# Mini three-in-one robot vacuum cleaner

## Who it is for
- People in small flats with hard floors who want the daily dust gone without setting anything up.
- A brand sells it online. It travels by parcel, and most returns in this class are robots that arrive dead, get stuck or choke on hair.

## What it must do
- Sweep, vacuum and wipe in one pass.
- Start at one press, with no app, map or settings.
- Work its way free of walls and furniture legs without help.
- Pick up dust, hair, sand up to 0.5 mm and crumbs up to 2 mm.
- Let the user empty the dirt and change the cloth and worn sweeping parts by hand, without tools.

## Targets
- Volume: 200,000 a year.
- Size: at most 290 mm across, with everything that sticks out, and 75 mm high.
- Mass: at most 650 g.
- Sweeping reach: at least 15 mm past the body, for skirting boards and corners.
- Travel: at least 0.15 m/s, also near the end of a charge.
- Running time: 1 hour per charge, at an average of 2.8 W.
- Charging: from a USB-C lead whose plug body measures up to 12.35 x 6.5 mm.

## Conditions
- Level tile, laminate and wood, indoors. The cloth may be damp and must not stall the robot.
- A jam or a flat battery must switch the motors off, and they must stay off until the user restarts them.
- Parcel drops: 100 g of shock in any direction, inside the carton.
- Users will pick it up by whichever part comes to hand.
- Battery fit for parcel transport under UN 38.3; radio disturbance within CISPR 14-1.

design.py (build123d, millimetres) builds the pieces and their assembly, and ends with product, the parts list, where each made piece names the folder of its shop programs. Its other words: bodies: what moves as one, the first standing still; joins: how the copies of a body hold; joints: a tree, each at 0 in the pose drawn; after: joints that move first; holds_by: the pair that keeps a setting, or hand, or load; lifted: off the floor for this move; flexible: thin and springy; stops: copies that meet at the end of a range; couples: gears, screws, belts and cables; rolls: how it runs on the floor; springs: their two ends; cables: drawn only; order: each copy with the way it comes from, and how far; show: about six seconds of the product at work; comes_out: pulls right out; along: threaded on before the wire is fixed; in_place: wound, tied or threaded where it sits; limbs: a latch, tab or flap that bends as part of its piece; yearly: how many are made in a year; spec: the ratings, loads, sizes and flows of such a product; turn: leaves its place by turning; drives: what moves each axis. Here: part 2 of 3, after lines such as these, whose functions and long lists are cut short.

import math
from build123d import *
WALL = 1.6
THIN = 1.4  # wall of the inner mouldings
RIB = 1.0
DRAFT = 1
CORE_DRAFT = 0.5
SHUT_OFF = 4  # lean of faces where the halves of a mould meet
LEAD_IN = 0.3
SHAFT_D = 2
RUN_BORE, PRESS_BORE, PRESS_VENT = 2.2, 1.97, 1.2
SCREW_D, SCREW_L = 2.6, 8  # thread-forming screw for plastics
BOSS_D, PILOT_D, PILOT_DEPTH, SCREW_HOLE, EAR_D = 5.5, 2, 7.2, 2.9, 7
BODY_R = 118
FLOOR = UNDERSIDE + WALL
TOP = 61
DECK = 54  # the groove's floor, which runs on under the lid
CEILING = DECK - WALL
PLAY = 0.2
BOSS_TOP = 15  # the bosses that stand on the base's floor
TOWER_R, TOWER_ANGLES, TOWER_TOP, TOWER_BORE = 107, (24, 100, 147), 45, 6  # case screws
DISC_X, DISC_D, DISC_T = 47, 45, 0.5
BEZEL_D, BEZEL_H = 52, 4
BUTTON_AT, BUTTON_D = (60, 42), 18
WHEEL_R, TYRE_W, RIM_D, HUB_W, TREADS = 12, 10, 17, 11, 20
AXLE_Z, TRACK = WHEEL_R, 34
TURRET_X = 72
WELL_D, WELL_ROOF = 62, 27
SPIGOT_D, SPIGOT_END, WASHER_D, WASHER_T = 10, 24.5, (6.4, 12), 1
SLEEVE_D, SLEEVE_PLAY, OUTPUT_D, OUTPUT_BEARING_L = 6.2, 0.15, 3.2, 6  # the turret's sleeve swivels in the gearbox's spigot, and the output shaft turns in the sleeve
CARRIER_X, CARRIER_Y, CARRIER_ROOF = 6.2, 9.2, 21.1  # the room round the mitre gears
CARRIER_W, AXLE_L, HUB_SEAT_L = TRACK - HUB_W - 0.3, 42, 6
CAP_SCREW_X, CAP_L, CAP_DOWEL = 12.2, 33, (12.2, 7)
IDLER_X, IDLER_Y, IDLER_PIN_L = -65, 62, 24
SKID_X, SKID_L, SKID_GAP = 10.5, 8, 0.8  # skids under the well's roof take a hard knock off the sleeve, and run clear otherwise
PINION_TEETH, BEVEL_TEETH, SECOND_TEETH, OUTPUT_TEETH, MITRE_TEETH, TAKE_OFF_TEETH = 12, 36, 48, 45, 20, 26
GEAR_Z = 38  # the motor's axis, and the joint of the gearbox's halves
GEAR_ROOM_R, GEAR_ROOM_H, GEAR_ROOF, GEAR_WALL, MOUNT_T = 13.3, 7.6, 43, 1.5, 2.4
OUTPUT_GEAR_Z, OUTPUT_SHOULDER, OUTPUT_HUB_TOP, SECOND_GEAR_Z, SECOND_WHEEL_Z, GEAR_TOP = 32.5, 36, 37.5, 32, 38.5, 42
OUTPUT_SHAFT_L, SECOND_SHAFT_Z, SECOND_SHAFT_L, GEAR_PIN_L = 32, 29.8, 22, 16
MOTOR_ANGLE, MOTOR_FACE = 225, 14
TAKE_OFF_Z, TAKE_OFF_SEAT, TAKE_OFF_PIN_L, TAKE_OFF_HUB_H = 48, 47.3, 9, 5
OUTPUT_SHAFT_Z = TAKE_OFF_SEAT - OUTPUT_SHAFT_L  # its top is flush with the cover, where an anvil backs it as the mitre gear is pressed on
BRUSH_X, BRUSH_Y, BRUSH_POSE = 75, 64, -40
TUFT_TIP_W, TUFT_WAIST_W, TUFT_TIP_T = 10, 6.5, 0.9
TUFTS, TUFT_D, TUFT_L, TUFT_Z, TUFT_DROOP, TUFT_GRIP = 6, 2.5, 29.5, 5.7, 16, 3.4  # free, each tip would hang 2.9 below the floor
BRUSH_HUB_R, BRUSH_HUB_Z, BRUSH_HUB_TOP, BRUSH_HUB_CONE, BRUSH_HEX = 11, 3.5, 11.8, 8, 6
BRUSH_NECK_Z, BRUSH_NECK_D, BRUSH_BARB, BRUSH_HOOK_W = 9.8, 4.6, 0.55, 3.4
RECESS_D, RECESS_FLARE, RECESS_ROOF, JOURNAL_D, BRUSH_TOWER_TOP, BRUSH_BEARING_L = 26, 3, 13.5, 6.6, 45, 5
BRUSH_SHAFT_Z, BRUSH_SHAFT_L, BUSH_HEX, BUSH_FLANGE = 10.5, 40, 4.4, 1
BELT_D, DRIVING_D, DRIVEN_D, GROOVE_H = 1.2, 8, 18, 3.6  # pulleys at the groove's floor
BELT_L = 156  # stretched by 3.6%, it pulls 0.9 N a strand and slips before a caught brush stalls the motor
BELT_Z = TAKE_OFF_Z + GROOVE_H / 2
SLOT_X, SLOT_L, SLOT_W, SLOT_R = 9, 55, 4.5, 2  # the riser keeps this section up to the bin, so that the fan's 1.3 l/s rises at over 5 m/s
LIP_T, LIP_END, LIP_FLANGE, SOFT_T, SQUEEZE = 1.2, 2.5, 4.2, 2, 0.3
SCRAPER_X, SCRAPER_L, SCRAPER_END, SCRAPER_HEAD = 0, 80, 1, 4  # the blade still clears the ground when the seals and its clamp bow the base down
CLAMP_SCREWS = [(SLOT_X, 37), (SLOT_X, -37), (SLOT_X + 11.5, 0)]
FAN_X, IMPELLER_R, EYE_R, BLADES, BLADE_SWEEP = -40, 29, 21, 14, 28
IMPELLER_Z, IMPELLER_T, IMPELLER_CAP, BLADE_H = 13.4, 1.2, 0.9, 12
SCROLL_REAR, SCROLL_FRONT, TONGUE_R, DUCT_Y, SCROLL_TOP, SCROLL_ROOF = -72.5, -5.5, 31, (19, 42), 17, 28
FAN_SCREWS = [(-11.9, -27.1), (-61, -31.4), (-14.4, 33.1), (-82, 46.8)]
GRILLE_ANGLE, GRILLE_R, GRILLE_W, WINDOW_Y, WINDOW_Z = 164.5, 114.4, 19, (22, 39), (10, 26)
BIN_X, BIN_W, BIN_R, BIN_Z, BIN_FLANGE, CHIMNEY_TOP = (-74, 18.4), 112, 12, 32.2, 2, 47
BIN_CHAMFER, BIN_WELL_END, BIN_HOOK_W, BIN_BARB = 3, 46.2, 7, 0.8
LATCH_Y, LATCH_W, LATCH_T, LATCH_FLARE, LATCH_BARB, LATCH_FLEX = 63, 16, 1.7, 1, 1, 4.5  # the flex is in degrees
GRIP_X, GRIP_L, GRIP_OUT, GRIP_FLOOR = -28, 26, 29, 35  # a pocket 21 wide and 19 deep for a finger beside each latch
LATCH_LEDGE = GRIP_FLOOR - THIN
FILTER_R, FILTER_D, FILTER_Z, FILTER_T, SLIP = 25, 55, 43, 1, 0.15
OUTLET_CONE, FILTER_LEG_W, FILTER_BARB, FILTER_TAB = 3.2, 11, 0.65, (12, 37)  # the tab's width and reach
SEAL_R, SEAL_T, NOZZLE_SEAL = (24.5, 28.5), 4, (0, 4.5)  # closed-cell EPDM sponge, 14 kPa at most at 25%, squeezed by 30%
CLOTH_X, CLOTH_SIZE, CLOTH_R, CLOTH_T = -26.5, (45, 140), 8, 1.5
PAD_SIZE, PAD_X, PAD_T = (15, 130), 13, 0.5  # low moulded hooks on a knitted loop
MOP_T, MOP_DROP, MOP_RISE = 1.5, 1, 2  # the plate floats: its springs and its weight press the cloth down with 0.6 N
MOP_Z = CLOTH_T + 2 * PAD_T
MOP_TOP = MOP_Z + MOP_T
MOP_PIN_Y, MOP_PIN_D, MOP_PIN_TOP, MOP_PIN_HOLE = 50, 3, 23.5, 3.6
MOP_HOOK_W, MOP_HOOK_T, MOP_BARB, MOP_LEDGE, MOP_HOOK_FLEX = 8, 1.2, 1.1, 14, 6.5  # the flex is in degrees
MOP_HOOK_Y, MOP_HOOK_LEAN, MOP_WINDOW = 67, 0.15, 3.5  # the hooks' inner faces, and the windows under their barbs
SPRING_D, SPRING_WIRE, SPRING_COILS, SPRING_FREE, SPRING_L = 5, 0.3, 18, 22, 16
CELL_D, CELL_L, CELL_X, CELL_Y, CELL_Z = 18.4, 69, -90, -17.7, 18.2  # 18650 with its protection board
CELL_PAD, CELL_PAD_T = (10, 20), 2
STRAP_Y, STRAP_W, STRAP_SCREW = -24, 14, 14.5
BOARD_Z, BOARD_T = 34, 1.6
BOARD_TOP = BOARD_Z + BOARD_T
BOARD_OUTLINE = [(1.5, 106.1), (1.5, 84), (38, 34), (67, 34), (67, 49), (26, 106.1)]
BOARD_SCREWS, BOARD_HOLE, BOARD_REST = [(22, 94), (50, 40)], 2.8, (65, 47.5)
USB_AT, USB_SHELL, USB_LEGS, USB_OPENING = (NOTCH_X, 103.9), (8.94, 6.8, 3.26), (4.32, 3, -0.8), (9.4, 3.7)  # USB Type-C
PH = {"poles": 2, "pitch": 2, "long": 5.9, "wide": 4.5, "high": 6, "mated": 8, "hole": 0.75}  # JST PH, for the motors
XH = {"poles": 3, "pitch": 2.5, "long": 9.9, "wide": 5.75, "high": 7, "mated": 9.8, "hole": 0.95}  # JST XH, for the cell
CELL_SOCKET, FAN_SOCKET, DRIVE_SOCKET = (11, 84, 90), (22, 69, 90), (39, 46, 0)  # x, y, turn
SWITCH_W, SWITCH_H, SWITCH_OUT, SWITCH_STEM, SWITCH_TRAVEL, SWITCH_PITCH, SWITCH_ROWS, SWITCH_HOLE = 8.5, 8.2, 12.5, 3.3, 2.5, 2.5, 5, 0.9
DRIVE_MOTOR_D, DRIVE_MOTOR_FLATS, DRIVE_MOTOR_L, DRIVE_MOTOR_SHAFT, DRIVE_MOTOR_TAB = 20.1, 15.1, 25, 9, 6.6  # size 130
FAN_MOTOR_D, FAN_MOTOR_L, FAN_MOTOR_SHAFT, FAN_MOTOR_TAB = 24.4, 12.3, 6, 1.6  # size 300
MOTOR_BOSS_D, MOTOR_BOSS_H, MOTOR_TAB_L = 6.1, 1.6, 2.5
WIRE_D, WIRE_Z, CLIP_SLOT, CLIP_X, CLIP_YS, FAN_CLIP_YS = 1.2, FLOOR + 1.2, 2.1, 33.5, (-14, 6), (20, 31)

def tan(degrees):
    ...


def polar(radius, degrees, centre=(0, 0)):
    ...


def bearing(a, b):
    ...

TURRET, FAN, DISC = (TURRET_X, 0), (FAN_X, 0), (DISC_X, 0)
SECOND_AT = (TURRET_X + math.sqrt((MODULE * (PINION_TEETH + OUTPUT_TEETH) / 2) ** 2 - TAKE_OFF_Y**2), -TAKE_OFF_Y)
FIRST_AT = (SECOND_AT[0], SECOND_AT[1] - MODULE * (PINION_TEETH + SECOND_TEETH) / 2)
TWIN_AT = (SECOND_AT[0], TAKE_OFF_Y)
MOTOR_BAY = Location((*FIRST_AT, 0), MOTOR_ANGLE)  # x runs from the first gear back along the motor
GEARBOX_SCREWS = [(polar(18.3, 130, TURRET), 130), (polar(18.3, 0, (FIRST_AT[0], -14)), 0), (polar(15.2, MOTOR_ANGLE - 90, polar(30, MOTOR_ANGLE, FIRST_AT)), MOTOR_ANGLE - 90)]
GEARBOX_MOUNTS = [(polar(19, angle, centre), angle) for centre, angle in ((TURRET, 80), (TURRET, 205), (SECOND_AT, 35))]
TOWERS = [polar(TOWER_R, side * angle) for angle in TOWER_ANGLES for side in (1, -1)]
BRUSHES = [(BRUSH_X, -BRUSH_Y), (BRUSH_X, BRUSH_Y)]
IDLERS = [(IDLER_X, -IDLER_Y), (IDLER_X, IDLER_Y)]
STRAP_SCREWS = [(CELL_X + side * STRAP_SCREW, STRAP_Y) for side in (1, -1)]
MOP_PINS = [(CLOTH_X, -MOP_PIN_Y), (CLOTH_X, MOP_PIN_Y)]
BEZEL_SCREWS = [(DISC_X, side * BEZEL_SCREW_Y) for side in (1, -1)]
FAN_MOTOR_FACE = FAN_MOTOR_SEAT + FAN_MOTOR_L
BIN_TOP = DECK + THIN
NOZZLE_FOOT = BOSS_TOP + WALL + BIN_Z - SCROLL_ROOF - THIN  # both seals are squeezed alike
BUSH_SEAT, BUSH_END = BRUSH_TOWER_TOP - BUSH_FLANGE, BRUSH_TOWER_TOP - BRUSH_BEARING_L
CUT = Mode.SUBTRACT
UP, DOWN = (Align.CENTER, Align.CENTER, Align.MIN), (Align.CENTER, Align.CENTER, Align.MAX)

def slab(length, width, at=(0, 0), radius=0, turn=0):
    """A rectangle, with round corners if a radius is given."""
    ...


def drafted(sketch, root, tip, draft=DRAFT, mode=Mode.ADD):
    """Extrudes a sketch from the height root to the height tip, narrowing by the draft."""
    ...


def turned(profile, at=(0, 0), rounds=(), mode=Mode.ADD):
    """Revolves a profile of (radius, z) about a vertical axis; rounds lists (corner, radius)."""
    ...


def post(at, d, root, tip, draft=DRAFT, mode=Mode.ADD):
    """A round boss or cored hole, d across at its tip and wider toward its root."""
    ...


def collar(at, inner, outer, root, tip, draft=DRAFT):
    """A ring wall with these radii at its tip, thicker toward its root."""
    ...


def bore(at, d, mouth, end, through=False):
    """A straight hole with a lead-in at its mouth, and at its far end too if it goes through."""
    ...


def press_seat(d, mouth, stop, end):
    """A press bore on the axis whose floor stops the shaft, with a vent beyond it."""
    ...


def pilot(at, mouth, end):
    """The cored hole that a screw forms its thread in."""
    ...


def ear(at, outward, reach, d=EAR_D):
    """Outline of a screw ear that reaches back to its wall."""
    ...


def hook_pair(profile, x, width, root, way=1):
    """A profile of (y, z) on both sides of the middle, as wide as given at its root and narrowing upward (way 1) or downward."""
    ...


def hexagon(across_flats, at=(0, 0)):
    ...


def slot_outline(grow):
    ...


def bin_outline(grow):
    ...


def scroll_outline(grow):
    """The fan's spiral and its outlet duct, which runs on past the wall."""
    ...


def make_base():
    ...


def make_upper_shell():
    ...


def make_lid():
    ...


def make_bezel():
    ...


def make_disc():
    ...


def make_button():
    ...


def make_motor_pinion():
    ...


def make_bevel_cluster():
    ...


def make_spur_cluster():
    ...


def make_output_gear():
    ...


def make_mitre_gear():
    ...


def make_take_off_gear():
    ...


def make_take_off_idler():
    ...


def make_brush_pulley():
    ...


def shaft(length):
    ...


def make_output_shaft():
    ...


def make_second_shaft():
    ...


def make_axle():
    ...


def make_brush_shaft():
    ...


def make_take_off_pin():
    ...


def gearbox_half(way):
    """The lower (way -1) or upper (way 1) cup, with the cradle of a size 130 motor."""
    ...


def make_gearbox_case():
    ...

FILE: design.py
def make_gearbox_cover():
    with BuildPart() as cover:
        add(gearbox_half(1))
        bosses, seat = GEAR_TOP + 0.5, TAKE_OFF_SEAT
        for at in (TURRET, FIRST_AT, SECOND_AT, TWIN_AT):
            post(at, 4.8, GEAR_ROOF, bosses)
            post(at, 5, GEAR_ROOF + GEAR_WALL, seat)
        bore(TURRET, RUN_BORE, bosses, seat)
        bore(FIRST_AT, SHAFT_D + 0.1, bosses, seat - 1.2)
        bore(SECOND_AT, RUN_BORE, bosses, seat)
        bore(TWIN_AT, PRESS_BORE, seat, bosses)
        for at, outward in GEARBOX_SCREWS:
            drafted(ear(at, outward, 4.6, EAR_D + 1), GEAR_Z, GEAR_Z + 1 + WALL, 0)
            post(at, BOSS_D - 0.4, GEAR_Z, GEAR_Z + 1, 3, CUT)
            bore(at, SCREW_HOLE, GEAR_Z + 1 + WALL, GEAR_Z + 1)
    return cover.part


# Turret and wheels

def make_turret_carrier():
    with BuildPart() as carrier:
        top, sleeve_top = SPIGOT_END - WASHER_T, OUTPUT_GEAR_Z - 0.1
        drafted(slab(CAP_L, CARRIER_W, radius=5), AXLE_Z, AXLE_Z + WALL, 0)
        drafted(slab(2 * (CARRIER_X + WALL), 2 * (CARRIER_Y + 1.9), radius=2), AXLE_Z, top)
        post((0, 0), SLEEVE_D, top, sleeve_top, CORE_DRAFT)
        chamfer(carrier.edges().group_by(Axis.Z)[-1], LEAD_IN)
        for side in (1, -1):
            drafted(slab(SKID_L, WALL + 0.2, (side * SKID_X, 0)), AXLE_Z + WALL, WELL_ROOF - SKID_GAP, CORE_DRAFT)
            post((side * CAP_SCREW_X, 0), BOSS_D, AXLE_Z + WALL, AXLE_Z + PILOT_DEPTH + 1.2)
            pilot((side * CAP_SCREW_X, 0), AXLE_Z, AXLE_Z + PILOT_DEPTH)
            bore((side * CAP_DOWEL[0], side * CAP_DOWEL[1]), 2.15, AXLE_Z, AXLE_Z + WALL)
        drafted(slab(2 * CARRIER_X, 2 * CARRIER_Y, radius=0.6), AXLE_Z, CARRIER_ROOF, mode=CUT)
        bore((0, 0), OUTPUT_D + SLEEVE_PLAY, sleeve_top, CARRIER_ROOF)
        post((0, 0), OUTPUT_D + SLEEVE_PLAY + 0.05, sleeve_top, CARRIER_ROOF + OUTPUT_BEARING_L, CORE_DRAFT, CUT)
        with Locations((0, 0, AXLE_Z)):
            Cylinder(RUN_BORE / 2, TRACK, rotation=(90, 0, 0), mode=CUT)
    return carrier.part


def barrel(radius, half):
    with BuildPart() as trough:
        with Locations((0, 0, AXLE_Z)):
            Cylinder(radius, 2 * half + 2, rotation=(90, 0, 0))
        drafted(slab(CAP_L, 2 * half), AXLE_Z, AXLE_Z - radius - 1, mode=Mode.INTERSECT)
    return trough.part


def make_turret_cap():
    with BuildPart() as cap:
        drafted(slab(CAP_L, CARRIER_W, radius=5), AXLE_Z, AXLE_Z - WALL, 0)
        add(barrel(CARRIER_X + THIN, CARRIER_Y + 1.9))
        add(barrel(CARRIER_X, CARRIER_Y), mode=CUT)
        with Locations((0, 0, AXLE_Z)):
            Cylinder(RUN_BORE / 2, TRACK, rotation=(90, 0, 0), mode=CUT)
        for side in (1, -1):
            bore((side * CAP_SCREW_X, 0), SCREW_HOLE, AXLE_Z - WALL, AXLE_Z)
            post((side * CAP_DOWEL[0], side * CAP_DOWEL[1]), 1.9, AXLE_Z, AXLE_Z + WALL, 2)
    return cap.part


def wheel_blank():
    with BuildPart() as hub:
        r, web = RIM_D / 2, THIN / 2
        side = [(r - 0.1, TYRE_W / 2), (r - THIN + 0.1, TYRE_W / 2), (r - THIN, web), (2.6, web), (2.5, HUB_W / 2), (0, HUB_W / 2)]
        turned([(x, -z) for x, z in side[::-1]] + [(r, 0)] + side)
    return hub.part


def make_drive_hub():
    with BuildPart() as hub:
        add(wheel_blank())
        stop = (AXLE_L - TRACK) / 2
        press_seat(PRESS_BORE, -HUB_W / 2, stop, HUB_W / 2)
        post((0, 0), SHAFT_D + 0.02, -HUB_W / 2, stop - HUB_SEAT_L, CORE_DRAFT, CUT)
    return hub.part


def make_idler_hub():
    with BuildPart() as hub:
        add(wheel_blank())
        bore((0, 0), RUN_BORE, HUB_W / 2, -HUB_W / 2, True)
    return hub.part


def make_tyre():
    with BuildPart() as tyre:
        inner, half = RIM_D / 2 - 0.3, TYRE_W / 2
        turned([(inner, -half), (WHEEL_R, -half), (WHEEL_R, half), (inner, half)], rounds=[(1, 2), (2, 2)])
        with PolarLocations(WHEEL_R, TREADS, 180 / TREADS):
            Box(1.2, 1, TYRE_W, mode=CUT)
    return tyre.part


# Brushes

def make_brush_bush():
    with BuildPart() as bush:
        post((0, 0), 7, BUSH_SEAT, BRUSH_TOWER_TOP, 0)
        drafted(hexagon(BUSH_HEX), BUSH_SEAT, BUSH_END, CORE_DRAFT)
        bore((0, 0), RUN_BORE, BUSH_END, BRUSH_TOWER_TOP, True)
    return bush.part


def make_brush_coupling():
    with BuildPart() as coupling:
        flange, top, end = BRUSH_HUB_TOP + THIN, RECESS_ROOF + 5, BRUSH_NECK_Z - 4
        drafted(hexagon(BRUSH_HEX), BRUSH_NECK_Z, end, CORE_DRAFT)
        post((0, 0), BRUSH_NECK_D, BRUSH_NECK_Z, BRUSH_HUB_TOP, 0)
        post((0, 0), 10, BRUSH_HUB_TOP, flange, 0)
        post((0, 0), JOURNAL_D - 0.1, flange, top, CORE_DRAFT)
        press_seat(PRESS_BORE, top, BRUSH_SHAFT_Z, end)
    return coupling.part


def brush_hook_windows():
    """The windows through the hub's floor that form the undersides of its two barbs."""
    y, foot, crest = BRUSH_HEX / 2 + 0.1, BRUSH_HUB_Z, BRUSH_NECK_Z + BRUSH_BARB
    return hook_pair([(1.3, foot), (y + 0.06, foot), (y, BRUSH_NECK_Z), (y - BRUSH_BARB, crest), (1.75, crest)], 0, BRUSH_HOOK_W, foot)


def tuft_place(k):
    """A tuft's place on its hub: z runs out along the bristles from the hub's rim."""
    return Rot(0, 0, k * 360 / TUFTS) * Pos(BRUSH_HUB_R, 0, TUFT_Z) * Rot(0, 90 + TUFT_DROOP, 0)


def make_brush_hub(drilled=True):
    with BuildPart() as hub:
        r, foot, top = BRUSH_HUB_R, BRUSH_HUB_Z, BRUSH_HUB_TOP - 2
        inner, floor = r - TUFT_GRIP, foot + 1.5
        rim = [(r + (z - TUFT_Z) * tan(BRUSH_HUB_CONE), z) for z in (foot, top)]
        turned([(0, foot + 0.3), (inner - 1.5, foot + 0.3), (inner - 1, foot), *rim, (inner, top), (inner - 0.1, floor), (0, floor)], rounds=[(3, 0.8)])
        post((0, 0), 9.4, floor, BRUSH_HUB_TOP)
        drafted(hexagon(BRUSH_HEX + PLAY + 0.05), BRUSH_HUB_TOP, floor, CORE_DRAFT, CUT)
        # Two cheeks take the hexagon's corners, and two hooks between them snap into the coupling's neck
        drafted(slab(BRUSH_HOOK_W + 2, 11), BRUSH_HUB_TOP, floor, CORE_DRAFT, CUT)
        y, crest, tip = BRUSH_HEX / 2 + 0.1, BRUSH_NECK_Z + BRUSH_BARB, BRUSH_HUB_TOP - PLAY
        add(hook_pair([(y, floor), (y + 1.2, floor), (y + 1.05, tip), (y + 0.1, tip), (y - BRUSH_BARB, crest + 0.3), (y - BRUSH_BARB, crest), (y, BRUSH_NECK_Z)], 0, BRUSH_HOOK_W, foot))
        add(brush_hook_windows(), mode=CUT)
        if drilled:
            with Locations(*[tuft_place(k) * Pos(0, 0, 1) for k in range(TUFTS)]):
                Cylinder(TUFT_D / 2, TUFT_GRIP + 1.8, align=DOWN, mode=CUT)
    return hub.part


def make_tuft():
    with BuildPart() as tuft:
        r, droop = TUFT_D / 2 + 0.048, math.radians(TUFT_DROOP)
        lift = (TUFT_L * math.sin(droop) - TUFT_Z - SQUEEZE) / math.cos(droop) + TUFT_TIP_T / 2
        for share, high, wide in ((0.5 / TUFT_L, r, r + 0.01), (0.35, r * 0.7, TUFT_WAIST_W / 2), (0.7, r * 0.5, (TUFT_WAIST_W + TUFT_TIP_W) / 4), (1, TUFT_TIP_T / 2, TUFT_TIP_W / 2)):
            with BuildSketch(Plane((-lift * share**2 * (3 - share) / 2, 0, share * TUFT_L))):
                Ellipse(high, wide)
        loft(ruled=True)
        with Locations((0, 0, 0.5)):
            Cylinder(r - 0.005, TUFT_GRIP + 0.5, align=DOWN)
    return tuft.part


def make_belt():
    small, large, span = (DRIVING_D + BELT_D) / 2, (DRIVEN_D + BELT_D) / 2, math.dist(SECOND_AT, BRUSHES[0])
    leave = 90 + math.degrees(math.asin((large - small) / span))
    a, b = polar(small, leave), polar(large, leave, (span, 0))
    with BuildPart() as belt:
        with BuildLine() as middle:
            Line(a, b)
            ThreePointArc(b, (span + large, 0), (b[0], -b[1]))
            Line((b[0], -b[1]), (a[0], -a[1]))
            ThreePointArc((a[0], -a[1]), (-small, 0), a)
        with BuildSketch(Plane((*a, 0), z_dir=(b[0] - a[0], b[1] - a[1], 0))):
            Circle(BELT_D / 2)
        sweep(path=middle.wire())
    return belt.part


# Air path

def make_inlet_lip():
    with BuildPart() as lip:
        drafted(slot_outline(LIP_FLANGE), FLOOR, FLOOR + SOFT_T, 0)
        drafted(slot_outline(LIP_T), FLOOR, LIP_END)
        drafted(slot_outline(LIP_T + 0.1), FLOOR + SOFT_T, BOSS_TOP)  # lines the clamp, so that the air keeps its speed
        drafted(slot_outline(0), BOSS_TOP, LIP_END, CORE_DRAFT, CUT)
    return lip.part


def make_scraper():
    with BuildPart() as scraper:
        drafted(slab(SCRAPER_HEAD, SCRAPER_L + 3, (SCRAPER_X, 0), 1), FLOOR, FLOOR + SOFT_T, 0)
        drafted(slab(LIP_T + 0.1, SCRAPER_L, (SCRAPER_X, 0)), FLOOR, SCRAPER_END, 2)
    return scraper.part


def make_scraper_clamp():
    with BuildPart() as clamp:
        foot = FLOOR + SOFT_T - SQUEEZE
        drafted(slab(26, SCRAPER_L + 4, (SLOT_X + 2, 0), 3), BOSS_TOP, BOSS_TOP + WALL, 0)
        drafted(slot_outline(3.5), BOSS_TOP, foot)
        drafted(slab(THIN, SCRAPER_L - 2, (SCRAPER_X, 0)), BOSS_TOP, foot)
        drafted(slot_outline(2.2), foot, BOSS_TOP, mode=CUT)
        drafted(slot_outline(0), BOSS_TOP + WALL, BOSS_TOP, mode=CUT)
        for at in CLAMP_SCREWS:
            bore(at, SCREW_HOLE, BOSS_TOP + WALL, BOSS_TOP)
    return clamp.part


def impeller_dome(inset):
    """Profile of the dome that covers the motor."""
    r, top = FAN_MOTOR_D / 2 + 4 - inset, FAN_MOTOR_FACE + 3.4 - inset
    return [(0, IMPELLER_Z), (r + 0.4, IMPELLER_Z), (r - 0.6, top - 1.5), (r - 3, top), (0, top)]


def make_impeller():
    with BuildPart() as impeller:
        plate, end = IMPELLER_Z + WALL, FAN_MOTOR_FACE + FAN_MOTOR_SHAFT
        post((0, 0), 2 * IMPELLER_R, IMPELLER_Z, plate, 0)
        turned(impeller_dome(0))
        turned(impeller_dome(IMPELLER_T), mode=CUT)
        post((0, 0), 5.2, FAN_MOTOR_FACE + 3, end + IMPELLER_CAP)
        post((0, 0), 5.2, FAN_MOTOR_FACE + 3, FAN_MOTOR_FACE + MOTOR_BOSS_H + 0.3)
        press_seat(PRESS_BORE, FAN_MOTOR_FACE + MOTOR_BOSS_H + 0.3, end, end + IMPELLER_CAP)
        root, tip = polar(EYE_R - 1, 0), polar(IMPELLER_R - 0.9, -BLADE_SWEEP)  # the blades lean back
        with BuildSketch(mode=Mode.PRIVATE) as blade:
            with BuildLine(mode=Mode.PRIVATE) as camber:
                RadiusArc(root, tip, EYE_R)
            SlotArc(camber.line.edge(), IMPELLER_T)
        with BuildPart(mode=Mode.PRIVATE) as one:
            drafted(blade.sketch, plate, plate + BLADE_H, 0.7)
        with PolarLocations(0, BLADES):
            add(one.part)
    return impeller.part


def fan_room(grow):
    with BuildPart() as room:
        drafted(scroll_outline(grow), BOSS_TOP, SCROLL_ROOF + grow)
    return room.part


def make_fan_cover():
    with BuildPart() as cover:
        top, grille = SCROLL_ROOF + THIN, BIN_Z - 0.6
        add(fan_room(THIN))
        for at, outward in zip(FAN_SCREWS, (-45, -125, 45, 90)):
            drafted(ear(at, outward, 4.6), BOSS_TOP, BOSS_TOP + WALL, 0)
            bore(at, SCREW_HOLE, BOSS_TOP + WALL, BOSS_TOP)
        add(fan_room(0), mode=CUT)
        post((0, 0), 2 * (GRILLE_R + 0.2), BOSS_TOP, grille, mode=Mode.INTERSECT)
        # A tongue shuts the way of the fan's leads and holds them down
        centre = (SCROLL_FRONT - DUCT_Y[1], 0)
        outward = math.degrees(math.acos((FAN_X - centre[0]) / DUCT_Y[1]))
        drafted(slab(THIN - 0.2, 6, polar(DUCT_Y[1] + THIN / 2 - 0.05, outward, centre), turn=outward), BOSS_TOP, WIRE_Z + WIRE_D / 2, CORE_DRAFT)
        # Inlet with its guard
        post(FAN, 2 * (EYE_R + THIN), top, grille, 0)
        post(FAN, 2 * EYE_R, SCROLL_ROOF, grille, 0, CUT)
        for angle in range(0, 180, 45):
            drafted(slab(2 * EYE_R + THIN, 1.3, FAN, turn=angle), grille - THIN, grille, 0)
        post(FAN, 8, grille - THIN, grille, 0)
        collar(FAN, 12.4, 13.6, grille - THIN, grille, 0)
    return cover.part


def make_exhaust_grille():
    with BuildPart() as grille:
        high = SCROLL_ROOF - PLAY - FLOOR
        Box(GRILLE_W, high, THIN, align=UP)
        with BuildSketch():
            with GridLocations(3.4, 0, 5, 1):
                SlotOverall(high - 4, 2.2, rotation=90)
        extrude(amount=THIN, mode=CUT)
    return grille.part


def filter_key(grow, centre=FAN):
    return slab(2.6 + 2 * grow, THIN + 2 * grow, polar(FILTER_R - 0.6, 30, centre), turn=30)


def bin_hook_windows():
    """The windows through the lifting tabs, outside the bin's wall, that form the undersides of its two barbs."""
    y, under = BIN_W / 2 + 1 + PLAY, BIN_TOP + THIN - 0.15
    return hook_pair([(BIN_W / 2, DECK), (y, DECK), (y, under), (y - BIN_BARB, under + BIN_BARB), (BIN_W / 2 + 0.25, under + BIN_BARB)], GRIP_X, BIN_HOOK_W, DECK)


def bin_body(inset):
    """The bin's outside, or its room; the chamfer at its foot leads it into the well."""
    with BuildPart() as body:
        drafted(bin_outline(-inset), DECK + inset, BIN_Z + inset)
        chamfer(body.edges().group_by(Axis.Z)[0], BIN_CHAMFER - 0.6 * inset)
    return body.part


def make_bin():
    with BuildPart() as bin_:
        floor, foot = BIN_Z + THIN, NOZZLE_FOOT
        add(bin_body(0))
        drafted(bin_outline(BIN_FLANGE), DECK, BIN_TOP, 0)
        drafted(slab(GRIP_L - 4, 2 * LATCH_Y, (GRIP_X, 0), 3), DECK, BIN_TOP, 0)  # lifting tabs
        # Two latches with square barbs hold the bin down on its seals; the fingers that lift it pinch them free, against two ribs
        y, under = LATCH_Y + LATCH_FLARE, LATCH_LEDGE - 0.1
        add(hook_pair([(LATCH_Y - LATCH_T, DECK), (y - 1.2, under - 3), (y - 0.2, under - 3), (y + LATCH_BARB, under - 0.5), (y + LATCH_BARB, under), (y, under), (LATCH_Y, DECK)], GRIP_X, LATCH_W, DECK, -1))
        for side in (1, -1):
            drafted(slab(RIB + 0.2, 2 * (LATCH_Y - LATCH_T - 1), (GRIP_X + side * (BIN_HOOK_W / 2 + 1.7), 0)), DECK, GRIP_FLOOR + 1, CORE_DRAFT)
        add(bin_body(THIN), mode=CUT)
        # Two hooks hold the cover; the rim bows out to let it by
        y, under = BIN_W / 2 + 1 + PLAY, BIN_TOP + THIN - 0.15
        crest, tip = under + BIN_BARB, under + BIN_BARB + 1.4
        add(hook_pair([(y, BIN_TOP), (y + THIN, BIN_TOP), (y + 1.3, tip), (y + 0.2, tip), (y - BIN_BARB, crest + 0.3), (y - BIN_BARB, crest), (y, under)], GRIP_X, BIN_HOOK_W, DECK))
        add(bin_hook_windows(), mode=CUT)
        # The nozzle stands on its seal and ends high above the bin's floor, so dirt can't fall back
        drafted(slot_outline(2.4), BIN_Z, foot, 0.6)
        drafted(slot_outline(THIN + 0.1), floor, CHIMNEY_TOP, 0.6)
        drafted(slot_outline(0.25), foot, CHIMNEY_TOP, 0.6, CUT)
        # Partition that carries the filter; the floor rises in a cone round the outlet, and the filter frame snaps under it
        collar(FAN, FILTER_R, FILTER_R + THIN - 0.2, floor, FILTER_Z)
        drafted(filter_key(0), floor, FILTER_Z - 0.5)
        r, lip = EYE_R + OUTLET_CONE, BIN_Z + OUTLET_CONE
        turned([(0, floor), (r + 0.5, floor), (EYE_R + 0.6, lip + 1.3), (0, lip + 1.3)], FAN)
        turned([(0, BIN_Z), (r, BIN_Z), (EYE_R, lip), (EYE_R, lip + 0.7), (EYE_R + 0.6, lip + 1.3), (0, lip + 1.3)], FAN, mode=CUT)
    return bin_.part


def make_bin_cover():
    with BuildPart() as cover:
        drafted(bin_outline(1), BIN_TOP, BIN_TOP + THIN, 0)
        drafted(slab(12, 24, (BIN_X[0] - 1, 0), 3), BIN_TOP, BIN_TOP + THIN, 0)  # thumb tab
        drafted(bin_outline(-THIN - SLIP), BIN_TOP, BIN_TOP - 4)
        drafted(bin_outline(-THIN - SLIP - 1.1), BIN_TOP - 4, BIN_TOP, mode=CUT)
        for angle in (0, 120, 240):  # posts press the filter onto its partition
            post(polar(FILTER_R + 0.6, angle, FAN), 2, BIN_TOP, FILTER_Z + THIN + FILTER_T - SQUEEZE)
    return cover.part


def filter_legs(profile):
    """Two short lengths of a ring, at the front and the rear of the filter frame."""
    with BuildPart() as legs:
        turned(profile)
        drafted(slab(2 * BODY_R, FILTER_LEG_W), FILTER_Z + THIN, BIN_Z, SHUT_OFF, Mode.INTERSECT)
    return legs.part


def filter_leg_windows():
    """The windows through the frame that form the upper faces of its two barbs."""
    r, top, neck = EYE_R - SLIP, FILTER_Z + THIN, BIN_Z + OUTLET_CONE + SLIP
    return filter_legs([(r, neck), (r + FILTER_BARB, neck - FILTER_BARB), (r + FILTER_BARB + PLAY, neck - FILTER_BARB), (r + 1.45, top), (r - 0.1, top)])


def make_filter_frame():
    with BuildPart() as frame:
        r, top = FILTER_R - SLIP, FILTER_Z + THIN
        turned([(r - 1.3, FILTER_Z - 4), (r - 4 * tan(DRAFT), FILTER_Z - 4), (r, FILTER_Z), (r + 3, FILTER_Z), (r + 3, top), (r - 2.5, top), (r - 2.5, FILTER_Z), (r - 1.4, FILTER_Z)])
        for angle in range(0, 180, 60):
            drafted(slab(2 * r - 2, WALL, turn=angle), FILTER_Z, top, 0)
        # Two legs hold it while the bin is tipped out; their barbs are ramped, so that it pulls out by its tab for washing
        wide, reach = FILTER_TAB
        drafted(slab(wide, reach - r + 1, (0, (reach + r - 1) / 2), 3), FILTER_Z, top, 0)
        leg, neck = EYE_R - SLIP, BIN_Z + OUTLET_CONE + SLIP
        for side in (1, -1):
            drafted(slab(5, FILTER_LEG_W + 3, (side * (leg - 0.2), 0), 1), FILTER_Z, top, 0)
        crest = neck - FILTER_BARB
        add(filter_legs([(leg - 1.15, FILTER_Z), (leg - 0.95, crest - 1.4), (leg - 0.1, crest - 1.4), (leg + FILTER_BARB, crest - 0.3), (leg + FILTER_BARB, crest), (leg, neck), (leg, FILTER_Z)]))
        add(filter_leg_windows(), mode=CUT)
        drafted(filter_key(PLAY, (0, 0)), FILTER_Z - 4, FILTER_Z, mode=CUT)
    return frame.part


def make_filter():
    with BuildPart() as cloth:
        Cylinder(FILTER_D / 2, FILTER_T, align=UP)
    return cloth.part


def make_bin_seal():
    with BuildPart() as seal:
        Cylinder(SEAL_R[1], SEAL_T, align=UP)
        Cylinder(SEAL_R[0], SEAL_T, align=UP, mode=CUT)
    return seal.part


def make_nozzle_seal():
    with BuildPart() as seal:
        extrude(slot_outline(NOZZLE_SEAL[1]).moved(Pos(-SLOT_X, 0)), SEAL_T)
        extrude(slot_outline(NOZZLE_SEAL[0]).moved(Pos(-SLOT_X, 0)), SEAL_T, mode=CUT)
    return seal.part


# Mop

def mop_hook_windows():
    """The windows through the plate that form the undersides of its two barbs."""
    y, under = MOP_HOOK_Y - MOP_HOOK_LEAN, MOP_LEDGE + MOP_DROP
    mouth, crest = MOP_HOOK_Y - MOP_WINDOW, under + LEAD_IN
    return hook_pair([(mouth, MOP_Z), (MOP_HOOK_Y, MOP_Z), (y, under), (y - MOP_BARB, under), (y - MOP_BARB, crest), (mouth + 1, crest)], CLOTH_X, MOP_HOOK_W + PLAY, MOP_Z)


def make_mop_plate():
    with BuildPart() as plate:
        drafted(slab(*CLOTH_SIZE, (CLOTH_X, 0), CLOTH_R), MOP_Z, MOP_TOP, 0)
        for at in MOP_PINS:  # each guides a spring, and slides in the roof of its pocket
            post(at, MOP_PIN_D, MOP_TOP, MOP_PIN_TOP, CORE_DRAFT)
        chamfer(plate.edges().group_by(Axis.Z)[-1], 0.6)
        # Two hooks keep the plate when the robot is lifted; their barbs face inward, so they grip harder as peeling off the cloth bows the plate
        y, under = MOP_HOOK_Y - MOP_HOOK_LEAN, MOP_LEDGE + MOP_DROP
        tip = under + 2.6
        add(hook_pair([(MOP_HOOK_Y, MOP_Z), (MOP_HOOK_Y + MOP_HOOK_T, MOP_Z), (y + 0.95, tip), (y + 0.1, tip), (y - MOP_BARB, under + 0.5), (y - MOP_BARB, under), (y, under)], CLOTH_X, MOP_HOOK_W + PLAY, MOP_Z))
        add(mop_hook_windows(), mode=CUT)
    return plate.part


def make_mop_spring():
    with BuildPart() as spring:
        Cylinder(SPRING_D / 2, SPRING_L, align=UP)
        Cylinder(SPRING_D / 2 - SPRING_WIRE, SPRING_L, align=UP, mode=CUT)
    return spring.part


def make_cloth():
    with BuildPart() as cloth:
        extrude(slab(*CLOTH_SIZE, radius=CLOTH_R), CLOTH_T)
    return cloth.part


def make_pad():
    with BuildPart() as pad:
        extrude(slab(*PAD_SIZE, radius=1), PAD_T)
    return pad.part


# Electrics

def strap_arch(grow):
    r = CELL_D / 2 + grow
    with BuildPart() as arch:
        with BuildSketch(Plane.XZ):
            with Locations((0, CELL_Z)):
                Circle(r)
            Polygon((-r - 0.3, BOSS_TOP), (r + 0.3, BOSS_TOP), polar(r, 5, (0, CELL_Z)), polar(r, 175, (0, CELL_Z)), align=None)
            add(slab(2 * CELL_D, CELL_D, (0, BOSS_TOP - CELL_D / 2)), mode=CUT)
        extrude(amount=STRAP_W, both=True)
    return arch.part

def make_cell_strap():
    with BuildPart() as strap:
        add(strap_arch(WALL))
        drafted(slab(2 * STRAP_SCREW + EAR_D, STRAP_W + 2), BOSS_TOP, BOSS_TOP + WALL, 0)
        drafted(slab(2 * STRAP_SCREW + EAR_D - 0.2, STRAP_W, radius=3), BOSS_TOP, CELL_Z + CELL_D, SHUT_OFF, Mode.INTERSECT)
        add(strap_arch(0), mode=CUT)
        for side in (1, -1):
            bore((side * STRAP_SCREW, 0), SCREW_HOLE, BOSS_TOP + WALL, BOSS_TOP)
    return strap.part


def make_cell_pad():
    """Foam under the cell takes up its tolerance against the strap."""
    with BuildPart() as pad:
        extrude(slab(*CELL_PAD, radius=2), CELL_PAD_T)
    return pad.part


def make_cell():
    with BuildPart() as cell:
        Cylinder(CELL_D / 2, CELL_L)
        fillet(cell.edges().filter_by(GeomType.CIRCLE), 1)
    return cell.part


def socket_pins(socket, series):
    return [polar((k - (series["poles"] - 1) / 2) * series["pitch"], socket[2], socket) for k in range(series["poles"])]


def make_board():
    with BuildPart() as board:
        with BuildSketch():
            Polygon(*BOARD_OUTLINE, align=None)
            with Locations(*BOARD_SCREWS):
                Circle(BOARD_HOLE / 2, mode=CUT)
            for socket, series in ((CELL_SOCKET, XH), (FAN_SOCKET, PH), (DRIVE_SOCKET, PH)):
                with Locations(*socket_pins(socket, series)):
                    Circle(series["hole"] / 2, mode=CUT)
            with Locations(BUTTON_AT), GridLocations(SWITCH_PITCH, SWITCH_ROWS, 3, 2):
                Circle(SWITCH_HOLE / 2, mode=CUT)
            with Locations(*[(USB_AT[0] + side * USB_LEGS[0], USB_AT[1] - y) for side in (1, -1) for y in USB_LEGS[1:]]):
                SlotOverall(1.2, 0.6, rotation=90, mode=CUT)
        extrude(amount=BOARD_T)
    return board.part


def make_usb_socket():
    wide, long, high = USB_SHELL
    with BuildPart() as usb:
        with BuildSketch(Plane.XZ):
            with Locations((0, high / 2)):
                SlotOverall(wide, high)
        extrude(amount=long / 2, both=True)
        with BuildSketch(Plane.XZ.offset(-long / 2)):
            with Locations((0, high / 2)):
                SlotOverall(8.34, 2.56)
                Rectangle(6.7, 0.7, mode=CUT)  # tongue
        extrude(amount=6.2, mode=CUT)
        with Locations(*[(side * USB_LEGS[0], -y, 0.3) for side in (1, -1) for y in USB_LEGS[1:]]):
            Box(0.3, 0.8, 2.8)
    return usb.part


def jst_socket(series):
    with BuildPart() as socket:
        long, wide, high = series["long"], series["wide"], series["high"]
        Box(long, wide, high, align=UP)
        with Locations((0, 0, high)):
            Box(long - 1, wide - 1, high - 1.5, align=DOWN, mode=CUT)
            with Locations((0, wide / 2)):
                Box(1.2, 2, 3, align=DOWN, mode=CUT)  # key
        with GridLocations(series["pitch"], 0, series["poles"], 1):
            Box(series["pitch"] / 4, series["pitch"] / 4, 3.4, align=DOWN)
    return socket.part


def jst_plug(series):
    with BuildPart() as plug:
        long, wide, high = series["long"], series["wide"], series["high"]
        with Locations((0, 0, high)):
            Box(long - 0.96, wide - 0.96, high - 1.6, align=DOWN)
            Box(long, wide, series["mated"] - high, align=UP)
            with Locations((0, wide / 2 - 0.4)):
                Box(1, 0.8, 2.8, align=DOWN)  # key
    return plug.part


def make_switch_body():
    with BuildPart() as body:
        Box(SWITCH_W, SWITCH_W, SWITCH_H, align=UP)
        chamfer(body.faces().sort_by(Axis.Z)[-1].edges(), 0.3)
        with Locations((0, 0, SWITCH_H)):
            Box(SWITCH_STEM + 0.2, SWITCH_STEM + 0.2, 3, mode=CUT)
        with Locations((0, 0, SWITCH_H - 0.7)):
            Box(SWITCH_STEM + 1.2, SWITCH_STEM + 1.2, SWITCH_TRAVEL + 1.05, align=DOWN, mode=CUT)
        with GridLocations(SWITCH_PITCH, SWITCH_ROWS, 3, 2):
            Box(0.6, 0.3, 3.5, align=DOWN)
    return body.part


def make_switch_stem():
    with BuildPart() as stem:
        with Locations((0, 0, SWITCH_H - 1.75)):
            Box(SWITCH_STEM + 1, SWITCH_STEM + 1, 1, align=UP)
            Box(SWITCH_STEM, SWITCH_STEM, SWITCH_OUT - SWITCH_H + 1.75, align=UP)
        chamfer(stem.faces().sort_by(Axis.Z)[-1].edges(), 0.3)
    return stem.part


def motor_can(d, flats, length, tab_x, tab_y=0):
    with BuildPart() as motor:
        with BuildSketch():
            Circle(d / 2)
            if flats:
                Rectangle(d + 1, flats, mode=Mode.INTERSECT)
        extrude(amount=-length)
        fillet(motor.faces().sort_by(Axis.Z)[-1].edges(), 0.9)
        Cylinder(MOTOR_BOSS_D / 2, MOTOR_BOSS_H, align=UP)
        Cylinder(SHAFT_D / 2 + 0.02, 2 * MOTOR_BOSS_H + 2, mode=CUT)
        with Locations((0, 0, -length)):
            Cylinder(MOTOR_BOSS_D / 2, 1.2, align=DOWN)
            with Locations((tab_x, tab_y), (-tab_x, tab_y)):
                Box(0.4, 2, MOTOR_TAB_L, align=DOWN)
    return motor.part


def motor_shaft(length):
    with BuildPart() as rod:
        with Locations((0, 0, -MOTOR_BOSS_H - 0.9)):
            Cylinder(SHAFT_D / 2, length + MOTOR_BOSS_H + 0.9, align=UP)
        chamfer(rod.edges().group_by(Axis.Z)[-1], 0.2)
    return rod.part


def make_motor_capacitor():
    """A disc capacitor whose legs lie against the drive motor's tabs."""
    with BuildPart() as capacitor:
        with Locations((0, 0, -2.5)):
            Cylinder(2.5, 2, rotation=(90, 0, 0))
        with Locations((0, 0, -0.6)):
            Cylinder(0.25, 2 * DRIVE_MOTOR_TAB - 0.4, rotation=(0, 90, 0))
    return capacitor.part


def make_screw():
    with BuildPart() as screw:
        r = SCREW_D / 2
        turned([(0, -SCREW_L), (0.25, -SCREW_L), (r, 2.08 - SCREW_L), (r, 0), (2.45, 0), (2.45, 1.25), (1.65, 2.16), (0, 2.16)])
        with Locations((0, 0, 2.16)), PolarLocations(0, 2, angular_range=180):
            Box(2.6, 0.6, 1.3, align=DOWN, mode=CUT)
    return screw.part


def make_thrust_washer():
    with BuildPart() as washer:
        Cylinder(WASHER_D[1] / 2, WASHER_T, align=UP)
        Cylinder(WASHER_D[0] / 2, WASHER_T, align=UP, mode=CUT)
    return washer.part


def place(at, z=0, turn=0):
    return Location((at[0], at[1], z), turn)


def meshed(at, turn, teeth, mate_at, mate_teeth):
    """The turn at which a gear meshes with one that stands at a known turn."""
    line = bearing(at, mate_at)
    return line + 180 + 180 / mate_teeth - (turn - line) * teeth / mate_teeth


SECOND_TURN = meshed(FIRST_AT, MOTOR_ANGLE, PINION_TEETH, SECOND_AT, SECOND_TEETH)
OUTPUT_TURN = meshed(SECOND_AT, SECOND_TURN, PINION_TEETH, TURRET, OUTPUT_TEETH)
TWIN_TURN = meshed(SECOND_AT, 0, TAKE_OFF_TEETH, TWIN_AT, TAKE_OFF_TEETH)
MOTOR_WAY = (*polar(1, MOTOR_ANGLE), 0)
FLIP, TO_Y = Rot(180, 0, 0), Rot(-90, 0, 0)
MOTOR_AXIS = MOTOR_BAY * Pos(0, 0, GEAR_Z) * Rot(0, 90, 0)
DRIVE_MOTOR = MOTOR_AXIS * Pos(0, 0, MOTOR_FACE) * FLIP * Rot(0, 0, 90)
WHEELS = [place((TURRET_X, -TRACK / 2), AXLE_Z) * TO_Y * FLIP, *[place(at, AXLE_Z) * TO_Y for at in ((TURRET_X, TRACK / 2), *IDLERS)]]
BRUSH_PLACES = [place(BRUSHES[0], 0, BRUSH_POSE), place(BRUSHES[1], 0, -BRUSH_POSE)]
PADS = [(CLOTH_X - PAD_X, 0), (CLOTH_X + PAD_X, 0)]
MOTOR_SOCKETS = [place(socket, BOARD_TOP, socket[2]) for socket in (DRIVE_SOCKET, FAN_SOCKET)]

if __name__ == "__main__":
    screw, tyre, tuft, belt, mitre, pad = make_screw(), make_tyre(), make_tuft(), make_belt(), make_mitre_gear(), make_pad()
    drive_hub, idler_hub, idler_pin = make_drive_hub(), make_idler_hub(), shaft(IDLER_PIN_L)
    brush_hub, brush_shaft, coupling, pulley = make_brush_hub(), make_brush_shaft(), make_brush_coupling(), make_brush_pulley()
    bush, spring, motor_socket, motor_plug = make_brush_bush(), make_mop_spring(), jst_socket(PH), jst_plug(PH)
    assembly = Compound(children=[
        Location() * make_base(),  # Base-1
        Location() * make_upper_shell(),  # Upper shell-1
        Location() * make_lid(),  # Lid-1
        Location() * make_bezel(),  # Bezel-1
        place(DISC, TOP + BEZEL_H - DISC_T) * make_disc(),  # Disc-1
        place(BUTTON_AT) * make_button(),  # Button-1
        Location() * make_gearbox_case(),  # Gearbox case-1
        Location() * make_gearbox_cover(),  # Gearbox cover-1
        DRIVE_MOTOR * motor_can(DRIVE_MOTOR_D, DRIVE_MOTOR_FLATS, DRIVE_MOTOR_L, DRIVE_MOTOR_TAB),  # Drive motor-1
        DRIVE_MOTOR * motor_shaft(DRIVE_MOTOR_SHAFT),  # Drive motor shaft-1
        DRIVE_MOTOR * Pos(0, 0, -DRIVE_MOTOR_L - MOTOR_TAB_L + 1) * make_motor_capacitor(),  # Motor capacitor-1
        MOTOR_AXIS * Rot(0, 0, 180 / PINION_TEETH) * make_motor_pinion(),  # Motor pinion-1
        place(FIRST_AT, SECOND_SHAFT_Z) * shaft(GEAR_PIN_L),  # Gear pin-1
        place(FIRST_AT, GEAR_Z, MOTOR_ANGLE) * FLIP * make_bevel_cluster(),  # Bevel cluster gear-1
        place(SECOND_AT, SECOND_SHAFT_Z) * make_second_shaft(),  # Second shaft-1
        place(SECOND_AT, 0, SECOND_TURN) * make_spur_cluster(),  # Spur cluster gear-1
        place(TURRET, OUTPUT_SHAFT_Z) * make_output_shaft(),  # Output shaft-1
        place(TURRET, 0, OUTPUT_TURN) * make_output_gear(),  # Output gear-1
        place(SECOND_AT, TAKE_OFF_Z) * make_take_off_gear(),  # Take-off gear-1
        place(TWIN_AT, TAKE_OFF_Z, TWIN_TURN) * make_take_off_idler(),  # Take-off idler gear-1
        place(TWIN_AT, TAKE_OFF_Z + GROOVE_H + PLAY) * make_take_off_pin(),  # Take-off pin-1
        place(TURRET, SPIGOT_END - WASHER_T) * make_thrust_washer(),  # Thrust washer-1
        place(TURRET) * make_turret_carrier(),  # Turret carrier-1
        place(TURRET) * make_turret_cap(),  # Turret cap-1
        place(TURRET, AXLE_Z) * mitre,  # Mitre gear-1
        place(TURRET, AXLE_Z) * TO_Y * Rot(0, 0, 180 / MITRE_TEETH) * mitre,  # Mitre gear-2
        place((TURRET_X, -AXLE_L / 2), AXLE_Z) * TO_Y * make_axle(),  # Axle-1
        *[at * drive_hub for at in WHEELS[:2]],  # Drive wheel hub
        *[at * idler_hub for at in WHEELS[2:]],  # Idler wheel hub
        *[at * tyre for at in WHEELS],  # Tyre
        *[at * Pos(0, 0, -IDLER_PIN_L / 2) * idler_pin for at in WHEELS[2:]],  # Idler pin
        *[at * Pos(0, 0, BRUSH_SHAFT_Z) * brush_shaft for at in BRUSH_PLACES],  # Brush shaft
        *[place(at) * bush for at in BRUSHES],  # Brush bush
        *[at * coupling for at in BRUSH_PLACES],  # Brush coupling
        *[at * Pos(0, 0, TAKE_OFF_Z) * pulley for at in BRUSH_PLACES],  # Brush pulley
        *[at * brush_hub for at in BRUSH_PLACES],  # Brush hub
        *[at * tuft_place(k) * tuft for at in BRUSH_PLACES for k in range(TUFTS)],  # Bristle tuft
        *[place(a, BELT_Z, bearing(a, b)) * belt for a, b in zip((SECOND_AT, TWIN_AT), BRUSHES)],  # Belt
        Location() * make_inlet_lip(),  # Inlet lip-1
        Location() * make_scraper(),  # Scraper-1
        Location() * make_scraper_clamp(),  # Scraper clamp-1
        place((SLOT_X, 0), BOSS_TOP + WALL) * make_nozzle_seal(),  # Nozzle seal-1
        place(FAN, FAN_MOTOR_FACE) * motor_can(FAN_MOTOR_D, 0, FAN_MOTOR_L, FAN_MOTOR_TAB, 7),  # Fan motor-1
        place(FAN, FAN_MOTOR_FACE) * motor_shaft(FAN_MOTOR_SHAFT),  # Fan motor shaft-1
        place(FAN) * make_impeller(),  # Impeller-1
        Location() * make_fan_cover(),  # Fan cover-1
        Rot(0, 0, GRILLE_ANGLE) * Pos(GRILLE_R - THIN, 0, (FLOOR + SCROLL_ROOF - PLAY) / 2) * Rot(0, 90, 90) * make_exhaust_grille(),  # Exhaust grille-1
        place(FAN, SCROLL_ROOF + THIN) * make_bin_seal(),  # Bin seal-1
        Location() * make_bin(),  # Dust bin-1
        Location() * make_bin_cover(),  # Bin cover-1
        place(FAN) * make_filter_frame(),  # Filter frame-1
        place(FAN, FILTER_Z + THIN) * make_filter(),  # Filter-1
        Location() * make_mop_plate(),  # Mop plate-1
        *[place(at, MOP_TOP) * spring for at in MOP_PINS],  # Mop spring
        place((CLOTH_X, 0)) * make_cloth(),  # Mop cloth-1
        *[place(at, MOP_Z - PAD_T) * pad for at in PADS],  # Hook pad
        *[place(at, CLOTH_T) * pad for at in PADS],  # Loop pad
        place((CELL_X, STRAP_Y), FLOOR) * make_cell_pad(),  # Cell pad-1
        place((CELL_X, CELL_Y), CELL_Z) * TO_Y * make_cell(),  # Battery cell-1
        place((CELL_X, STRAP_Y)) * make_cell_strap(),  # Cell strap-1
        Pos(0, 0, BOARD_Z) * make_board(),  # Board-1
        place(USB_AT, BOARD_TOP) * make_usb_socket(),  # USB-C socket-1
        place(BUTTON_AT, BOARD_TOP) * make_switch_body(),  # Power switch-1
        place(BUTTON_AT, BOARD_TOP) * make_switch_stem(),  # Power switch stem-1
        *[at * motor_socket for at in MOTOR_SOCKETS],  # Motor socket
        *[at * motor_plug for at in MOTOR_SOCKETS],  # Motor plug
        place(CELL_SOCKET, BOARD_TOP, CELL_SOCKET[2]) * jst_socket(XH),  # Cell socket-1
        place(CELL_SOCKET, BOARD_TOP, CELL_SOCKET[2]) * jst_plug(XH),  # Cell plug-1
        *[place(at, TOWER_TOP - WALL) * FLIP * screw for at in TOWERS],  # Case screw
        *[place(at, GEAR_Z + 1 + WALL) * screw for at, _ in GEARBOX_SCREWS],  # Gearbox screw
        *[place(at, GEAR_Z) * screw for at, _ in GEARBOX_MOUNTS],  # Mounting screw
        *[place((TURRET_X + side * CAP_SCREW_X, 0), AXLE_Z - WALL) * FLIP * screw for side in (1, -1)],  # Turret screw
        *[place(at, BOSS_TOP + WALL) * screw for at in CLAMP_SCREWS],  # Clamp screw
        *[place(at, BOSS_TOP + WALL) * screw for at in FAN_SCREWS],  # Fan cover screw
        *[place(at, BOSS_TOP + WALL) * screw for at in STRAP_SCREWS],  # Strap screw
        *[place(at, BOARD_TOP) * screw for at in BOARD_SCREWS],  # Board screw
        *[place(at, CEILING) * FLIP * screw for at in BEZEL_SCREWS],  # Bezel screw
    ])


BLACK, GLOSS_BLACK, WHITE, GREY = "#303032 plastic", "#1a1a1c plastic", "white plastic", "#6c7076 plastic"
SCREWS = {"Case screw": 6, "Gearbox screw": 3, "Mounting screw": 3, "Turret screw": 2, "Clamp screw": 3, "Fan cover screw": 4, "Strap screw": 2, "Board screw": 2, "Bezel screw": 2}
DRIVE_MOTOR_NAME = "small brushed DC motor 130, 3.7 V, 8800 rpm, stall 0.003 N m at 0.9 A, knurled shaft"
FAN_MOTOR_NAME = "small brushed DC motor 300, 3.7 V, 12000 rpm, stall 0.005 N m at 1.8 A, knurled shaft, with 100 nF suppression capacitor"
SWITCH_NAME = "PCB latching push switch 8.5 x 8.5, self-locking"
TAPE_NAME = f"hook-and-loop fastener {PAD_SIZE[0]} x {PAD_SIZE[1]}, 1 mm mated, self-adhesive hook half, sew-on loop half"
ABOVE, BELOW = [0, 0, 1], [0, 0, -1]
LATCHES = {"left bin latch": 1, "right bin latch": -1}
MOP_HOOKS = {"left mop hook": 1, "right mop hook": -1}
PINCHED, LATCHED = dict.fromkeys(LATCHES, LATCH_FLEX), dict.fromkeys(LATCHES, 0)


def made(folder, material, finish):
    return {"folder": folder, "material": material, "finish": finish}


def copies(name, first, last=None):
    return [f"{name}-{k}" for k in (range(first, last + 1) if last else range(1, first + 1))]


def put(names, way=ABOVE, travel=70):
    return {"put": [names] if isinstance(names, str) else names, "from": list(way), "travel": travel}


def screws(name, way=ABOVE):
    return put(copies(name, SCREWS[name]), way, 60)


def spindle(name, body, at, axis=ABOVE, on="frame"):
    return {"name": name, "type": "hinge", "on": on, "moves": body, "at": list(at), "axis": list(axis)}


def wheel_steps(hub, tyre):
    return [{"put": [hub]}, put(tyre, (0, 1, 0), 20)]


def brush_steps(n):
    tufts = [put(f"Bristle tuft-{TUFTS * (n - 1) + k + 1}", (BRUSH_PLACES[n - 1] * tuft_place(k)).z_axis.direction, 10) for k in range(TUFTS)]
    return [{"group": f"brush {n}", "steps": [{"put": [f"Brush hub-{n}"]}, *tufts]}, put(f"@brush {n}", BELOW, 20)]


def lead(finish, *through):
    return {"d": WIRE_D, "finish": finish, "through": [["frame", list(at), list(way)] for at, way in through]}


def over_plug(pin, way, series):
    """The last bend of a lead, which comes up beside the board, runs the given way and drops into its plug."""
    top, r = BOARD_TOP + series["mated"], 7
    return [((pin[0] - 2 * r * way[0], pin[1] - 2 * r * way[1], top - 2), ABOVE), ((pin[0] - r * way[0], pin[1] - r * way[1], top + r - 1.5), (*way, 0)), ((*pin, top), BELOW)]


def drive_lead(k, finish):
    side = 2 * k - 1
    tab = (MOTOR_BAY * Pos(MOTOR_FACE + DRIVE_MOTOR_L + MOTOR_TAB_L, side * DRIVE_MOTOR_TAB, GEAR_Z)).position
    pin, x = socket_pins(DRIVE_SOCKET, PH)[1 - k], CLIP_X - side * (WIRE_D / 2 + 0.02)
    return lead(finish, (tab, MOTOR_WAY), ((42, -56 - side * 6, 34), (-1, 0.2, -0.5)), ((x, -36, 20), (0, 1, -0.8)), ((x, CLIP_YS[0] - 4, WIRE_Z), (0, 1, 0)),
                ((x, CLIP_YS[1] + 4, WIRE_Z), (0, 1, 0)), ((pin[0] - 1, 30, 24), (0.1, 0.3, 1)), *over_plug(pin, (0, 1), PH))


def fan_lead(k, finish):
    side = 2 * k - 1
    pin, x = socket_pins(FAN_SOCKET, PH)[1 - k], FAN_X + side * (WIRE_D / 2 + 0.02)
    return lead(finish, ((FAN_X + side * FAN_MOTOR_TAB, 8, WIRE_Z), (0, 1, 0)), ((x, FAN_CLIP_YS[0] - 3, WIRE_Z), (0, 1, 0)), ((x, DUCT_Y[1] + 5, WIRE_Z), (0, 1, 0)),
                ((CLOTH_X, MOP_PIN_Y + 11 - side, WIRE_Z), (1, 0.3, 0)), ((-6, pin[1], WIRE_Z + 1), (1, 0.1, 0.2)), ((pin[0] - 14, pin[1], 26), ABOVE), *over_plug(pin, (1, 0), PH))


def cell_lead(k, finish):
    pin, shift = socket_pins(CELL_SOCKET, XH)[k], (k - 1) * XH["pitch"]
    return lead(finish, ((CELL_X - shift, CELL_Y + CELL_L / 2 - 16, CELL_Z + CELL_D / 2), (0, 0.5, 1)), ((CELL_X - shift, 20, 33), (0, 1, 0)), ((-82 - shift, 54, 33), (0.5, 1, 0)),
                ((-50, pin[1] - 2, 30), (1, 0.3, -0.1)), ((-16, pin[1], 29), (1, 0, 0)), *over_plug(pin, (1, 0), XH))


product = {
    "name": "Mini three-in-one robot vacuum cleaner",
    "yearly": 200000,
    "pieces": {
        "Base": made("base", "ABS", GLOSS_BLACK),
        "Upper shell": made("upper_shell", "ABS", BLACK),
        "Lid": made("lid", "ABS", BLACK),
        "Bezel": made("bezel", "ABS", BLACK),
        "Disc": made("disc", "aluminium 5052-H32", "aluminium"),
        "Button": made("button", "ABS", BLACK),
        "Gearbox case": made("gearbox_case", "acetal (POM)", BLACK),
        "Gearbox cover": made("gearbox_cover", "acetal (POM)", BLACK),
        "Motor pinion": made("motor_pinion", "acetal (POM)", WHITE),
        "Bevel cluster gear": made("bevel_cluster", "acetal (POM)", WHITE),
        "Spur cluster gear": made("spur_cluster", "acetal (POM)", WHITE),
        "Output gear": made("output_gear", "acetal (POM)", WHITE),
        "Mitre gear": made("mitre_gear", "acetal (POM)", WHITE),
        "Take-off gear": made("take_off_gear", "acetal (POM)", WHITE),
        "Take-off idler gear": made("take_off_idler", "acetal (POM)", WHITE),
        "Second shaft": made("second_shaft", "cold-heading steel C10C", "nickel"),
        "Output shaft": made("output_shaft", "cold-heading steel C10C", "nickel"),
        "Axle": made("axle", "cold-heading steel C10C", "nickel"),
        "Brush shaft": made("brush_shaft", "cold-heading steel C10C", "nickel"),
        "Take-off pin": made("take_off_pin", "cold-heading steel C10C", "nickel"),
        "Turret carrier": made("turret_carrier", "ABS", BLACK),
        "Turret cap": made("turret_cap", "ABS", BLACK),
        "Drive wheel hub": made("drive_hub", "ABS", BLACK),
        "Idler wheel hub": made("idler_hub", "ABS", BLACK),
        "Tyre": made("tyre", "rubber NR", "black rubber"),
        "Brush bush": made("brush_bush", "acetal (POM)", WHITE),
        "Brush coupling": made("brush_coupling", "acetal (POM)", WHITE),
        "Brush pulley": made("brush_pulley", "acetal (POM)", BLACK),
        "Brush hub": made("brush_hub", "PP", BLACK),
        "Inlet lip": made("inlet_lip", "TPE", "light grey plastic"),
        "Scraper": made("scraper", "TPE", "light grey plastic"),
        "Scraper clamp": made("scraper_clamp", "ABS", BLACK),
        "Impeller": made("impeller", "PP", "#d8dadc plastic"),
        "Fan cover": made("fan_cover", "ABS", BLACK),
        "Exhaust grille": made("exhaust_grille", "ABS", GREY),
        "Bin seal": made("bin_seal", "foam", "#404040 plastic"),
        "Nozzle seal": made("nozzle_seal", "foam", "#404040 plastic"),
        "Cell pad": made("cell_pad", "foam", "#404040 plastic"),
        "Dust bin": made("bin", "PP", GREY),
        "Bin cover": made("bin_cover", "PP", GREY),
        "Filter frame": made("filter_frame", "ABS", GREY),
        "Filter": made("filter", "felt", WHITE),  # polyester nonwoven
        "Mop plate": made("mop_plate", "ABS", BLACK),
        "Mop spring": made("mop_spring", "stainless steel 304", "steel"),
        "Mop cloth": made("cloth", "felt", WHITE),  # microfibre nonwoven
        "Cell strap": made("cell_strap", "ABS", BLACK),
        "Board": made("board", "FR4", "green"),
        "Drive motor": {"bought": DRIVE_MOTOR_NAME, "material": "steel", "finish": "zinc steel", "grams": 16.6},
        "Drive motor shaft": {"bought": DRIVE_MOTOR_NAME, "material": "steel", "finish": "steel", "grams": 0.3},
        "Fan motor": {"bought": FAN_MOTOR_NAME, "material": "steel", "finish": "zinc steel", "grams": 21.6},
        "Fan motor shaft": {"bought": FAN_MOTOR_NAME, "material": "steel", "finish": "steel", "grams": 0.2},
        "Motor capacitor": {"bought": "ceramic disc capacitor 100 nF 50 V, motor suppression", "material": "ceramic", "finish": "#d2691e plastic", "grams": 0.1},
        "Battery cell": {"bought": "lithium-ion battery 18650, 3.7 V 1.2 Ah, with protection board, NTC thermistor and three leads", "material": "steel", "finish": "#1560d0 plastic", "grams": 36},
        "Power switch": {"bought": SWITCH_NAME, "material": "pa66", "finish": "black plastic", "grams": 0.97},
        "Power switch stem": {"bought": SWITCH_NAME, "material": "pom", "finish": WHITE, "grams": 0.13},
        "USB-C socket": {"bought": "USB-C receptacle, 6 pins, power only, 3 A", "material": "stainless steel", "finish": "steel", "grams": 0.6},
        "Motor socket": {"bought": "JST PH header B2B-PH-K, 2 pins, 2 A", "material": "pa66", "finish": WHITE, "grams": 0.15},
        "Motor plug": {"bought": "JST PH plug PHR-2 with crimped contacts, 2 A", "material": "pa66", "finish": WHITE, "grams": 0.12},
        "Cell socket": {"bought": "JST XH header B3B-XH-A, 3 pins, 3 A", "material": "pa66", "finish": WHITE, "grams": 0.35},
        "Cell plug": {"bought": "JST XH plug XHP-3 with crimped contacts, 3 A", "material": "pa66", "finish": WHITE, "grams": 0.35},
        "Belt": {"bought": f"round drive belt {BELT_D} mm, endless, {BELT_L} long", "material": "polyurethane", "finish": WHITE, "grams": 0.21, "flexible": True},
        "Bristle tuft": {"bought": "nylon bristle tuft, 0.2 filament, 2.5 x 33", "material": "nylon", "finish": "#141414 plastic", "grams": 0.12},
        "Hook pad": {"bought": TAPE_NAME, "material": "nylon", "finish": WHITE, "grams": 0.5},
        "Loop pad": {"bought": TAPE_NAME, "material": "nylon", "finish": WHITE, "grams": 0.3},
        "Gear pin": {"bought": f"ISO2338 {SHAFT_D}x{GEAR_PIN_L}"},
        "Idler pin": {"bought": f"ISO2338 {SHAFT_D}x{IDLER_PIN_L}"},
        "Thrust washer": {"bought": "plastic washer M6, 6.4 x 12 x 1, thin, nylon", "material": "pa66", "finish": "white nylon", "grams": 0.09},
        **{name: {"bought": f"TAPPING {SCREW_D}x{SCREW_L}"} for name in SCREWS},
    },
